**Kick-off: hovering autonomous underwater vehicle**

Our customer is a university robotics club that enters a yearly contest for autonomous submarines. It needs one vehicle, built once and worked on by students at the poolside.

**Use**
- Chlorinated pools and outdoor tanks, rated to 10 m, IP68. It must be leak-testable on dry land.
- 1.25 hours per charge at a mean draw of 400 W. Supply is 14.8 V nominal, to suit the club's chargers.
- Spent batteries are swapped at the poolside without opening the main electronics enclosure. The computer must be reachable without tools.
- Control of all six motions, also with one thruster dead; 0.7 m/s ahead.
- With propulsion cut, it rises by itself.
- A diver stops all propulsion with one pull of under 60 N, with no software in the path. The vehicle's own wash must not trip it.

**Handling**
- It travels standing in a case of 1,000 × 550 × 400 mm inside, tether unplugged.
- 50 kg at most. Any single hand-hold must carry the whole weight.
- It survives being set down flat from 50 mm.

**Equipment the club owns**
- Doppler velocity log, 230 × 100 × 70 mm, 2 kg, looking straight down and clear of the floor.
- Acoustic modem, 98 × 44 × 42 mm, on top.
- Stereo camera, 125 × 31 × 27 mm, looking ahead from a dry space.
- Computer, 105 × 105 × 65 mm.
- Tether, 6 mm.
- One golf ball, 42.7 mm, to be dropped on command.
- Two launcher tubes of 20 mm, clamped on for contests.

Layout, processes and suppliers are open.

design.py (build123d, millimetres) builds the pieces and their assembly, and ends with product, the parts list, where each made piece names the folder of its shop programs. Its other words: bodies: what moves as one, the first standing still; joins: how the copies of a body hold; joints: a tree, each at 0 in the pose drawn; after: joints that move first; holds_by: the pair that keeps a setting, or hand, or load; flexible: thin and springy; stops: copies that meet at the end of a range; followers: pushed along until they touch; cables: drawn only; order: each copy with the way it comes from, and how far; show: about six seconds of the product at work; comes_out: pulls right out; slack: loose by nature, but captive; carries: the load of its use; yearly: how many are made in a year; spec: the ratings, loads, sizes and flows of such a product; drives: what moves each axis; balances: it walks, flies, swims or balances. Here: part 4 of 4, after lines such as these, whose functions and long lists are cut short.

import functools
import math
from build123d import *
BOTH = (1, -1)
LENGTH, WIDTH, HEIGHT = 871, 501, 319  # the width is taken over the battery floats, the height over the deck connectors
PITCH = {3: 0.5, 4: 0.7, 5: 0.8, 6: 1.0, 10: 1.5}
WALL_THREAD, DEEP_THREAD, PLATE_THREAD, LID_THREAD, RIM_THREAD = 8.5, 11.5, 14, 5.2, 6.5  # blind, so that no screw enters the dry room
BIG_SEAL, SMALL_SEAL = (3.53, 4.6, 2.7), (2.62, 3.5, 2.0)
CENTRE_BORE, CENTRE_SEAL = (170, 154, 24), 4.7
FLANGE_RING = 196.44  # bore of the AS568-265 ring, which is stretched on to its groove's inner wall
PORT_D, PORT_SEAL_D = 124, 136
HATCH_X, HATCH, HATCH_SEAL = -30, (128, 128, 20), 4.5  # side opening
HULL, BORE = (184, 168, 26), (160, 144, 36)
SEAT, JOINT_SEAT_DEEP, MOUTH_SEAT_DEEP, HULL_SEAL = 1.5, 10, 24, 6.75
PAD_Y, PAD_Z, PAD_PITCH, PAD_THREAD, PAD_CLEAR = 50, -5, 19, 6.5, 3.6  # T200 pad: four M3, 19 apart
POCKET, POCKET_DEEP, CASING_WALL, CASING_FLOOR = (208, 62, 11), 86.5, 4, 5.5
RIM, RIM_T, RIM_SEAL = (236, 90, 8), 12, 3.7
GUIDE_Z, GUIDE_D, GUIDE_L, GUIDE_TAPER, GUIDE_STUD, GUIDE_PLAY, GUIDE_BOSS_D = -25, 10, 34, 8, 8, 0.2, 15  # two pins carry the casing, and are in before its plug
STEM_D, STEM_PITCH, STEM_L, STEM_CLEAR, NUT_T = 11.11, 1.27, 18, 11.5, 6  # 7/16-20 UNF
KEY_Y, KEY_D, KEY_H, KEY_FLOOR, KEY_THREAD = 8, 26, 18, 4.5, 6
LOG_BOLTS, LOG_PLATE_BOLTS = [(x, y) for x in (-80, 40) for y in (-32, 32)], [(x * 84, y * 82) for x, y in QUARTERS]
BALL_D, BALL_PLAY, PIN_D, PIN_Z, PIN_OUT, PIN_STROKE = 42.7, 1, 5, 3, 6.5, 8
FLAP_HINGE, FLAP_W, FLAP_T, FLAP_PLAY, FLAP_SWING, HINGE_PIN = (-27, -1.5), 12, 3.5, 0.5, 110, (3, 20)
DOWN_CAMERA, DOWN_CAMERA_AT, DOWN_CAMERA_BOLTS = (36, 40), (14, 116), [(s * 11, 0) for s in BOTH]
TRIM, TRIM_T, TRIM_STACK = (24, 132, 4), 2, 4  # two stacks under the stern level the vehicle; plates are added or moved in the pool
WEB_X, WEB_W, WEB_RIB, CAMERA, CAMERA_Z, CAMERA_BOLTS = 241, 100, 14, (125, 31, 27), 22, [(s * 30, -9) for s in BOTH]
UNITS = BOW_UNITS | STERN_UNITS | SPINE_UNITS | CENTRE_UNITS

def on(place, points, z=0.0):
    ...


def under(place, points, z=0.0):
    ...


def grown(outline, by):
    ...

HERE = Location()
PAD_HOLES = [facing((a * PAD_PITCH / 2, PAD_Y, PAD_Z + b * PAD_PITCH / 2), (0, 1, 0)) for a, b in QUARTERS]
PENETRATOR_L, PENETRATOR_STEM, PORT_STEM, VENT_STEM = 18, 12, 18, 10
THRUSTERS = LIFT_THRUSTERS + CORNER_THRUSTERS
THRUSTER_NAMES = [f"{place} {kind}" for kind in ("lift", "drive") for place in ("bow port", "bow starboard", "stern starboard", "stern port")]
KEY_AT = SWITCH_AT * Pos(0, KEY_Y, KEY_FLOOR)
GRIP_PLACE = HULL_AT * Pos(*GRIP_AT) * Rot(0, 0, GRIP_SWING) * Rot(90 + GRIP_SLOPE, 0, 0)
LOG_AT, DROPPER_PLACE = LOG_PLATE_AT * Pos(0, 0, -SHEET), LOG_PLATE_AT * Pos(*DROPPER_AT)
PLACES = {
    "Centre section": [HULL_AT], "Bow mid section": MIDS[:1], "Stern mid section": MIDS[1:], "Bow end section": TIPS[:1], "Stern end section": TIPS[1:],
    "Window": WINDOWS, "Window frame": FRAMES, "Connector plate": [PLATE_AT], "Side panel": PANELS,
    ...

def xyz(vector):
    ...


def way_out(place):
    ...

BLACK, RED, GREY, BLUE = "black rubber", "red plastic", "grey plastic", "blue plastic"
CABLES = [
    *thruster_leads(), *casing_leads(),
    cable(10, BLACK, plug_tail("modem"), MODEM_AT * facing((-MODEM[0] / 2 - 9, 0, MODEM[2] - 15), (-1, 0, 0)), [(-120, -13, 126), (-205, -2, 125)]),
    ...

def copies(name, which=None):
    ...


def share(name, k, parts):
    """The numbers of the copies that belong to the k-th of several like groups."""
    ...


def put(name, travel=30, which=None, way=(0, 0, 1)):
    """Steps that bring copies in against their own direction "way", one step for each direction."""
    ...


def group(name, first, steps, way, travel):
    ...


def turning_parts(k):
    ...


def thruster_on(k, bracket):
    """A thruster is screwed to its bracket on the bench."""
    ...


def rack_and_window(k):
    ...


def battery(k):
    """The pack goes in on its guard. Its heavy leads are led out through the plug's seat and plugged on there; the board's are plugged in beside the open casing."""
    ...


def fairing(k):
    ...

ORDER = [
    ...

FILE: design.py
    *group("keel", ["Log plate-1"], [*put("Velocity log", 30, way=(0, 0, -1)), *put("Log screw", 15), *put("Bottom camera", 30, way=(0, 0, -1)), *put("Bottom camera screw", 15)],
           (0, 0, -1), 110),
    *put("Log plate screw", 15), *group("launcher mount", ["Launcher mount-1"], [*put("Launcher insert", 10), *put("Tube clamp screw")], (0, 0, -1), 30), *put("Launcher screw", 15),
    *(step for k in range(TRIM_STACK) for step in put("Trim plate", 15, share("Trim plate", k, TRIM_STACK))), *put("Trim screw", 15),
    # The hull is still open at both ends, both sides and the top while the thrusters' leads are fed through their glands and plugged to the speed controllers.
    *(step for k in range(4) for step in thruster_on(k, f"Thruster bracket-{k + 1}")), *put("Bracket screw, thread lock", 15),
    *(step for k in range(4) for step in thruster_on(k + 4, f"{('Port', 'Starboard')[k % 2]} wing-{k // 2 + 1}")), *put("Wing screw, thread lock", 15),
    # Each end rack is plugged in outside the hull, on its service loops. With it drawn out again, a hand reaches the power boards' fuses and plugs.
    *rack_and_window(0), *rack_and_window(1),
    *put("Plate O-ring"), *group("connectors", ["Connector plate-1"], [*put("Elbow connector"), *put("Tether connector"), *put("Connector nut", 15), *put("Blanking plug", 7),
                                                                       *put("Deck plug", 8)], (0, 0, 1), 40),
    *put("Plate washer"), *put("Plate screw"), *put("Tether plug"), *put("Panel O-ring"), *put("Side panel"), *put("Panel screw", 15),
    *group("dropper", ["Dropper body-1"], [*put("Dropper insert", 10), *put("Marker", 55, way=(0, 0, -1)), *put("Dropper flap", 25, way=(0, 0, -1)), *put("Hinge pin", 35, way=(0, 0, -1)),
                                           {"put": ["Dropper solenoid-1", "Dropper pin-1"], "from": [1, 0, 0], "travel": 40}], (0, -1, 0), 60), *put("Dropper screw", 15),
    *(step for k in range(4) for step in fairing(k)), *put("Fairing screw", 15),
    *put("Handle post"), *put("Handle"), *put("Handle screw", 45),
    *group("modem mount", ["Modem cradle-1"], [*put("Cradle insert", 10), *put("Deck plate", 20, way=(0, 0, -1)), *put("Cradle screw", 15)], (0, 0, 1), 30),
    *put("Deck plate screw", 15), {"put": ["Modem-1", "Modem transducer-1"], "from": [0, 0, 1], "travel": 30}, {"put": ["Modem strap-1"], "in_place": "tied"},
    *group("cleat", ["Tether cleat-1"], put("Cleat insert", 10), (0, 0, 1), 30), *put("Cleat screw"), *put("Tether clamp"), *put("Clamp screw"),
    *put("Stop switch base"), *put("Stop switch screw", 20), *put("Strike disc", 20, way=(0, 0, -1)),
    *battery(0), *battery(1), *put("Ring pin", 60),
    *group("key", ["Stop key-1"], [*put("Magnet", 30, way=(1, 0, 0)), *put("Key insert", 12), *put("Key eye", 15)], (0, 0, 1), 30),
    {"put": ["Stop grip-1"], "from": [0, 0, 1], "travel": 60},
]


# ---------------------------------------------------------------- the product

def made(folder, material, finish):
    return {"folder": folder, "material": material, "finish": finish}


def bought(name, grams, finish="black plastic", material="ABS", threads=None):
    return {"bought": name, "grams": grams, "finish": finish, "material": material, **({"threads": threads} if threads else {})}


def stainless(name):
    return {"bought": name, "material": "stainless steel 316", "finish": "stainless steel"}


def thread(places, size, length, male=False, pitch=None):
    return [{"male": male, "d": size, "pitch": pitch or PITCH[size], "from": xyz(p.position), "to": xyz((p * Pos(0, 0, -length)).position)} for p in places]


def stem(size, length):
    return thread([HERE], size, length, male=True, pitch=PITCH.get(size, STEM_PITCH))


def o_ring(path, seal, shore=70, bore=None):
    bore = bore or (2 * (path[0] + path[1]) - (8 - 2 * math.pi) * path[2]) / math.pi - seal[0]
    return {"bought": f"O-ring {bore:.0f} x {seal[0]} NBR {shore}", "material": "rubber NBR", "finish": "black rubber"}


def boxed(name, what, grams, finish="black plastic"):
    return bought(what, grams, finish, threads=thread(under(HERE, [(s * UNITS[name][2], 0) for s in BOTH]), 3, 6.5))


def pairs(first, second, how):
    return [[a, b, how] for a, b in zip(first, second)]


def repeated(names, times):
    return [name for name in names for _ in range(times)]


ALUMINIUM, BENDING, ANODISED, BLACK_METAL, CARBON = "aluminium 6061-T6", "aluminium 5052-H32", "aluminium", "black anodised", "#2e3140 paint"
T200 = "T200 flooded brushless thruster, 16 V 24 A 390 W, 50 N, sensorless"
LATCH = "adjustable stainless over-centre draw latch with safety catch and keeper, 900 N"
TETHER = "wet-mate Ethernet bulkhead connector with face seal and its plug, 8 pins"
MODEM_NAME, SOLENOID = "acoustic modem, 12 V 2 W", "potted pull solenoid with return spring, 14.8 V 0.8 A pulsed, 1.5 N at 8 mm"
MID_SECTIONS = ["Bow mid section-1", "Stern mid section-1"]
FAIRINGS = [f"{side} fairing-{n}" for n in (1, 2) for side in ("Port", "Starboard")]
FULL_TURNS = 3600
# Stainless screws go into the aluminium with insulating paste, or with thread lock where the name says so.
SCREWS = {
    "ISO4762 M5x20": ["Flange screw"],
    "ISO4762 M5x25": ["Lifting screw"],
    "ISO4762 M4x20": ["Lug screw"],
    "ISO4762 M6x20": ["Plate screw"],
    "ISO10642 M4x12": ["Panel screw"],
    "ISO10642 M3x10": ["Lid screw"],
    "ISO7380 M5x12": ["Bracket screw, thread lock", "Wing screw, thread lock", "Leg screw", "Log plate screw", "Log screw"],
    "ISO7380 M5x40": ["Handle screw"],
    "ISO7380 M4x10": ["Latch screw", "Cradle screw", "Float plate screw", "Launcher screw", "Power rack screw"],
    "ISO7380 M4x12": ["Keeper screw", "Deck plate screw", "Rack screw", "Fairing screw", "Dropper screw", "Clamp screw",
                      "Socket screw", "Plug screw", "Bottom camera screw"],
    "ISO7380 M4x25": ["Foot screw", "Tube clamp screw"],
    "ISO7380 M4x16": ["Stop switch screw", "Cleat screw"],
    "ISO7380 M4x14": ["Trim screw"],
    "ISO7380 M3x6": ["Battery board screw"],
    "ISO7380 M3x8": ["Bow unit screw", "Stern unit screw", "Centre unit screw"],
    "ISO7380 M3x10": ["Thruster screw, locking patch"],
    "TAPPING 2.9x9.5": ["Power board screw", "Control board screw", "Light board screw"],
    "TAPPING 2.9x16": ["Fan screw"],
    "TAPPING 2.9x22": ["Computer fan screw"],
}


def spun(down, ahead):
    """The rotors' angles. A right-hand propeller that turns forward pushes toward its nose; the noses point up, or toward the middle."""
    pushes = [-down] * 4 + [-ahead, -ahead, ahead, ahead]
    return {name: round(FULL_TURNS * BOTH[k % 2] * pushes[k]) for k, name in enumerate(THRUSTER_NAMES)}


product = {
    "name": "SONIA autonomous underwater vehicle",
    "yearly": 1,
    "pieces": {
        **{name: made(name.lower().replace(" ", "_"), material, finish) for names, material, finish in (
            (("Centre section", "Bow mid section", "Stern mid section", "Bow end section", "Stern end section", "Side panel"), ALUMINIUM, ANODISED),
            (("Window frame", "Connector plate", "Battery casing", "Battery lid", "Handle post"), ALUMINIUM, BLACK_METAL),
            (("Lifting lug", "Thruster bracket", "Port wing", "Starboard wing", "Leg", "Log plate", "Vent guard"), BENDING, BLACK_METAL),
            (("Window",), "acrylic", "clear"), (("Float plate",), "ABS", "black plastic"), (("Trim plate",), "stainless steel 316", "stainless steel"),
            (("Float",), "foam", "#12d8f0 plastic"), (("Side float",), "foam", "grey plastic"),  # "foam" is rigid closed-cell buoyancy foam of 100 kg/m3
            (("Port fairing", "Starboard fairing"), "PA12", CARBON), (("Stop grip",), "PA12", "#d81e2c paint"),
            (("Deck plate", "Modem cradle", "Stop switch base", "Stop key", "Tether cleat", "Tether clamp", "Dropper body", "Dropper flap", "Launcher mount"), "PA12", "black plastic"),
            (("Bow rack", "Stern rack", "Centre rack", "Power rack"), "PA12", "light grey plastic"),
            (("Power board", "Control board", "Battery board", "Light board"), "FR4", "green plastic")) for name in names},
        **{f"{side} fairing core": bought("two-part polyurethane pouring resin for closed-cell buoyancy foam, 100 kg/m3", 115, "#e6d9a8 plastic", "polyurethane foam resin") for side in ("Port", "Starboard")},
        "Thruster duct": bought(T200, 145, material="PC", threads=thread(PAD_HOLES, 3, PAD_THREAD)), "Thruster base": bought(T200, 18, material="PC"),
        "Thruster nose": bought(T200, 26, material="PC"), "Thruster stator": bought(T200, 62, "copper", "electrical steel M270-35A"),
        "Thruster rotor": bought(T200, 68, "stainless steel", "stainless steel 430"), "Thruster collar": bought(T200, 3, "stainless steel", "stainless steel 316"),
        "Thruster bush": bought(T200, 0.2, "white plastic", "acetal (POM)"),
        "Right propeller": bought(T200, 15, "#5d8fe0 plastic", "PC"), "Left propeller": bought(T200, 15, "#5d8fe0 plastic", "PC"),
        "Flange O-ring": o_ring(grown(CENTRE_BORE, CENTRE_SEAL), BIG_SEAL, bore=FLANGE_RING), "Joint O-ring": o_ring(grown(BORE, HULL_SEAL), BIG_SEAL),
        "Panel O-ring": o_ring(grown(HATCH, HATCH_SEAL), SMALL_SEAL), "Lid O-ring": o_ring(grown(POCKET, RIM_SEAL), SMALL_SEAL),
        "Window O-ring": o_ring(grown(BORE, HULL_SEAL), BIG_SEAL, 50),  # soft: 790 N shuts it, and warm air adds 310 N, on four latches
        "Plate O-ring": o_ring((PORT_SEAL_D, PORT_SEAL_D, PORT_SEAL_D / 2), SMALL_SEAL),
        **{name: stainless(size) for size, names in SCREWS.items() for name in names},
        "Plate washer": stainless("ISO7089 M6"), "Rack washer": stainless("DIN137 M4"), "Foot nut": stainless("ISO10511 M4"), "Hinge pin": stainless("ISO2338 3x20"),
        "Connector nut": bought("thin nut 7/16-20 UNF", 5, "brass", "brass C360", thread([Pos(0, 0, NUT_T)], STEM_D, NUT_T, pitch=STEM_PITCH)),
        "Cable clip": bought("rubber-lined P-clip for 8 mm, hole for M5", 5, "stainless steel", "stainless steel 316"),
        **{name: {"bought": "INSERT M4x6"} for name in ("Fairing insert", "Cradle insert", "Cleat insert", "Dropper insert", "Launcher insert")}, "Key insert": {"bought": "INSERT M5x6"},
        "Magnet": {"bought": "MAGNET 20x8"}, "Strike disc": bought("steel strike disc for magnets, 25 x 3", 11.3, "stainless steel", "stainless steel 430"),
        "Rubber foot": bought("U-section rubber buffer for a 5 mm edge, 17 x 30, 28 long, 80 Shore", 14, "black rubber", "rubber EPDM"),
        "Ring pin": bought("ring-grip detent pin 6 x 26 with sprung ball, A4, 20 N to pull", 11, "stainless steel", "stainless steel 316"),
        "Guide pin": bought("taper-nosed locating pin 10 x 34 with M6 stud and hexagon socket, A4", 20, "stainless steel", "stainless steel 316", stem(6, GUIDE_STUD)),
        "Key eye": bought("eye screw M5 x 6 with hexagon collar, A4", 5, "stainless steel", "stainless steel 316", stem(5, KEY_THREAD)),
        "Latch base": bought(LATCH, 26, "stainless steel", "stainless steel 316"), "Latch lever": bought(LATCH, 28, "stainless steel", "stainless steel 316"),
        "Latch keeper": bought(LATCH, 3, "stainless steel", "stainless steel 316"),
        "Handle": bought("kayak carry handle with rubber grip, holes 123 apart", 62, material="PA6-GF30"),
        "Elbow connector": bought("wet-mate right-angle bulkhead connector with face seal, 8 pins", 95, "brass", "brass C360", stem(STEM_D, STEM_L)),
        "Deck plug": bought("moulded wet-mate plug, 8 pins, keyed", 14, "black rubber", "rubber CR"), "Blanking plug": bought("wet-mate blanking plug", 5, "black rubber", "rubber CR"),
        "Tether connector": bought(TETHER, 25, "brass", "brass C360", stem(STEM_D, STEM_L)), "Tether plug": bought(TETHER, 10, "black rubber", "rubber CR"),
        "Penetrator": bought("M10 cable penetrator with O-ring and compression gland", 12, BLACK_METAL, ALUMINIUM, stem(10, PENETRATOR_STEM)),
        "Vacuum port": bought("M10 vacuum test port and vent plug with O-ring", 15, "#1d3a7a paint", ALUMINIUM, stem(10, PORT_STEM)),
        "Casing vent": bought("M10 vacuum port and relief valve with O-ring", 40, "brass", "brass C360", stem(10, VENT_STEM)),
        "Depth sensor": bought("M10 pressure sensor with O-ring, 2 bar, 5 V", 14, "#b02020 paint", ALUMINIUM, stem(10, PORT_STEM + 6)),
        "Main switch": bought("M10 rotary main switch with O-ring: off, on, start mission; 1 A", 16, "#b02020 paint", ALUMINIUM, stem(10, PORT_STEM)),
        "Battery socket": bought("keyed wet-mate flange socket with barrel seals and floating insert, 2 x 100 A and 4 signal pins", 115, BLACK_METAL, ALUMINIUM),
        "Battery plug": bought("keyed wet-mate flange plug with barrel seals and recessed contacts, 2 x 100 A and 4 signal pins, XT90 socket at its back", 125, BLACK_METAL, ALUMINIUM),
        "Pack plug": bought("XT90 keyed plug, 90 A, 120 A for seconds", 8, "yellow plastic", "PA6"),
        "Pull tape": {**bought("glass-filament adhesive tape, 12 wide, ends doubled", 1.5, "white plastic", "PET"), "flexible": True},
        "Battery pack": bought("lithium-polymer battery 4S2P 14.8 V 17 Ah, with protection, isolated Hall current sensor and thermistor", 1430, "#2b56b8 plastic"),
        "Pack pad": bought("double-sided adhesive foam pad, 3 mm", 2, "grey rubber", "foam"), "Lid pad": bought("self-adhesive foam pad, 9 mm", 3, "grey rubber", "foam"),
        "Modem": bought(MODEM_NAME, 210, material="acetal (POM)"), "Modem transducer": bought(MODEM_NAME, 30, "#1565d8 plastic", "TPU"),
        "Modem strap": {**bought("cable tie 4.8 x 300", 1.3, "dark grey plastic", "PA6"), "flexible": True},  # its tail is cut off
        "Velocity log": bought("Doppler velocity log, four beams, 12 V 3 W, Ethernet", 2000, material="acetal (POM)", threads=thread(on(HERE, LOG_BOLTS), 5, 10)),
        "Dropper solenoid": bought(SOLENOID, 38, material="stainless steel 430"), "Dropper pin": bought(SOLENOID, 2.6, "stainless steel", "stainless steel 430"),
        "Marker": bought("golf ball", 46, "white plastic"),
        "Computer": boxed("Computer", "Jetson AGX Xavier computer with heat sink, 12 V 30 W", 700, "dark grey paint"),
        "USB hub": boxed("USB hub", "USB 3 hub, 4 ports, 5 V", 40), "Converter": boxed("Converter", "DC-DC converter 14.8 V to 12 V 10 A", 190, ANODISED),
        "Ethernet switch": boxed("Ethernet switch", "Ethernet switch, 5 ports, 12 V", 120, "#24508c paint"),
        "Serial converter": boxed("Serial converter", "USB to RS-232 and RS-485 converter, 4 ports, 5 V", 45),
        "Desiccant box": boxed("Desiccant box", "silica gel canister", 25, ANODISED),
        "Inertial unit": boxed("Inertial unit", "inertial measurement unit with compass, 5 V", 15, "#b02020 paint"),
        "Combiner": boxed("Combiner", "battery combiner, two switched ideal diodes with soft start, on/off input and 60 A fuses that open within 15 s at 120 A, and an outlet with a 15 A fuse", 180, ANODISED),
        "Contactor": boxed("Contactor", "sealed DC contactor 200 A, coil 14 V 0.4 A, for the emergency stop", 190),
        "Bus bar": boxed("Bus bar", "two-pole fused bus bar with cover, 200 A, four 50 A MIDI fuses and one 3 A blade fuse", 200, RED),
        "Camera": bought("ZED Mini stereo camera, USB 5 V", 63, threads=thread(under(HERE, CAMERA_BOLTS), 3, 6.5)),
        "Bottom camera": bought("sealed underwater USB camera, 5 V, 80 degrees of view", 70, BLACK_METAL, ALUMINIUM, thread(on(HERE, DOWN_CAMERA_BOLTS), 4, WALL_THREAD)),
        "Fan": bought("fan 40 x 10, 12 V 1 W", 15), "Computer fan": bought("fan 60 x 15, 12 V 1.5 W, 30 m3/h", 35),
        "Speed controller": bought("brushless speed controller 30 A, reversible, with thermal tape", 16, BLUE),
        "Reed switch": bought("reed switch, normally open, 1 A, closing at 4 mT, for the emergency stop", 4), "Leak probe": bought("self-adhesive leak probe", 1, "yellow plastic"),
    },
    "bodies": {"hull": ["Centre section-1"], **{f"{name} rotor": turning_parts(k) for k, name in enumerate(THRUSTER_NAMES)},
               "stop key": ["Stop key-1", "Magnet-1", "Key insert-1", "Key eye-1"], "stop grip": ["Stop grip-1"], "dropper pin": ["Dropper pin-1"],
               "dropper flap": ["Dropper flap-1"], "marker": ["Marker-1"]},
    "joins": [
        ["Bow rack-1", "Bow end section-1", "snap"], ["Stern rack-1", "Stern end section-1", "snap"],
        *pairs(copies("Speed controller"), repeated(MID_SECTIONS, 4), "glue"), *pairs(copies("Leak probe"), MID_SECTIONS, "glue"), ["Reed switch-1", "Bow mid section-1", "glue"],
        *pairs(copies("Pack pad") * 2 + copies("Lid pad"), copies("Vent guard") + copies("Battery pack") + copies("Battery lid"), "glue"),
        *pairs(copies("Pull tape"), repeated(copies("Battery pack"), 2), "glue"), *pairs(copies("Pack plug"), copies("Battery plug"), "press"),  # its sprung contacts grip
        *pairs(copies("Float"), copies("Float plate"), "glue"), *pairs(copies("Side float"), repeated(["Bow end section-1", "Stern end section-1"], 2), "glue"),
        *pairs([name.replace("-", " core-") for name in FAIRINGS], FAIRINGS, "glue"),  # the foam sticks as it rises in the skin
        *pairs(copies("Fairing insert"), repeated(FAIRINGS, 3), "press"), *pairs(copies("Cleat insert"), ["Tether cleat-1"] * 2, "press"),
        *pairs(copies("Cradle insert"), ["Modem cradle-1"] * 2, "press"), *pairs(copies("Dropper insert"), ["Dropper body-1"] * 4, "press"), ["Key insert-1", "Stop key-1", "press"],
        *pairs(copies("Deck plug") + copies("Blanking plug"), copies("Elbow connector"), "press"),  # pushed on by hand and held by a locking sleeve
        *pairs(copies("Launcher insert"), ["Launcher mount-1"] * 2, "press"), ["Hinge pin-1", "Dropper body-1", "glue"],
        *pairs(copies("Ring pin"), repeated(copies("Side panel"), 2), "snap"),
        *pairs(copies("Window frame"), copies("Window"), "glue"),  # a bead of silicone round the boss, which lets the acrylic move
        ["Strike disc-1", "Stop switch base-1", "glue"], ["Magnet-1", "Stop key-1", "glue"], ["Dropper solenoid-1", "Dropper body-1", "glue"],
        ["Modem strap-1", "Modem-1", "tie"], ["Modem strap-1", "Modem cradle-1", "tie"],
    ],
    "joints": [
        *({"name": name, "type": "hinge", "on": "hull", "moves": f"{name} rotor", "at": xyz(place.position), "axis": xyz(way_out(place))} for name, place in zip(THRUSTER_NAMES, THRUSTERS)),
        {"name": "stop key", "type": "slide", "on": "hull", "moves": "stop key", "at": xyz(KEY_AT.position), "axis": [0, 0, 1], "range": [0, 30], "comes_out": True,
         "holds_by": ["Magnet-1", "Strike disc-1"]},
        # The grip lies loose on the fairing, and only its cord ties it to the key
        {"name": "stop grip", "type": "ball", "on": "hull", "moves": "stop grip", "at": xyz(GRIP_PLACE.position), "axis": xyz(way_out(GRIP_PLACE)), "slack": True},
        {"name": "dropper pin", "type": "slide", "on": "hull", "moves": "dropper pin", "at": xyz(PLACES["Dropper pin"][0].position), "axis": [1, 0, 0], "range": [0, PIN_STROKE]},
        {"name": "dropper flap", "type": "hinge", "on": "hull", "moves": "dropper flap", "at": xyz((DROPPER_PLACE * Pos(FLAP_HINGE[0], 0, FLAP_HINGE[1])).position),
         "axis": [0, 1, 0], "range": [0, FLAP_SWING], "after": {"dropper pin": PIN_STROKE}, "holds_by": ["Dropper flap-1", "Dropper pin-1"]},
        {"name": "marker", "type": "slide", "on": "hull", "moves": "marker", "at": xyz(PLACES["Marker"][0].position), "axis": [0, 0, -1], "range": [0, 70], "comes_out": True},
    ],
    "followers": [{"joint": "marker", "between": ["Marker-1", "Dropper flap-1"], "toward": 1}],  # its weight keeps it on the flap
    "stops": [{"joint": "dropper flap", "at": FLAP_SWING, "between": ["Dropper flap-1", "Dropper body-1"]}],
    "drives": [*({"joint": name, "by": [f"Thruster stator-{k + 1}", f"Thruster rotor-{k + 1}"], "rated": 0.4, "peak": 0.5, "speed": 3500 * 6} for k, name in enumerate(THRUSTER_NAMES)),
               {"joint": "dropper pin", "by": ["Dropper solenoid-1", "Dropper pin-1"], "rated": 1.5, "peak": 4, "speed": 100}],
    "balances": True,  # it swims
    "cables": CABLES,
    "order": ORDER,
    "show": [{"move": spun(1, 0), "seconds": 1.5, "steady": True},
             {"move": spun(2, 1), "seconds": 2.5, "steady": True},
             {"move": {**spun(2.2, 1), "dropper pin": PIN_STROKE}, "seconds": 0.4, "steady": True},
             {"move": {**spun(2.7, 1), "dropper flap": FLAP_SWING}, "seconds": 0.9, "steady": True},
             {"move": {"stop key": 30}, "seconds": 0.8}],
    "carries": [{"on": copies("Handle"), "newtons": 422}],  # its own weight, which in use pulls the handles upward
    "spec": {"size": [LENGTH, WIDTH, HEIGHT], "grams": 43000, "volts": 14.8, "watts": 400, "run_hours": 1.25, "ip": 68, "depth_m": 10, "use": "wet, outdoor",  # the depth is a pool's, twice over
             "loads": [{"on": "Handle-1", "newtons": 422, "way": [0, 0, 1]}]},
}
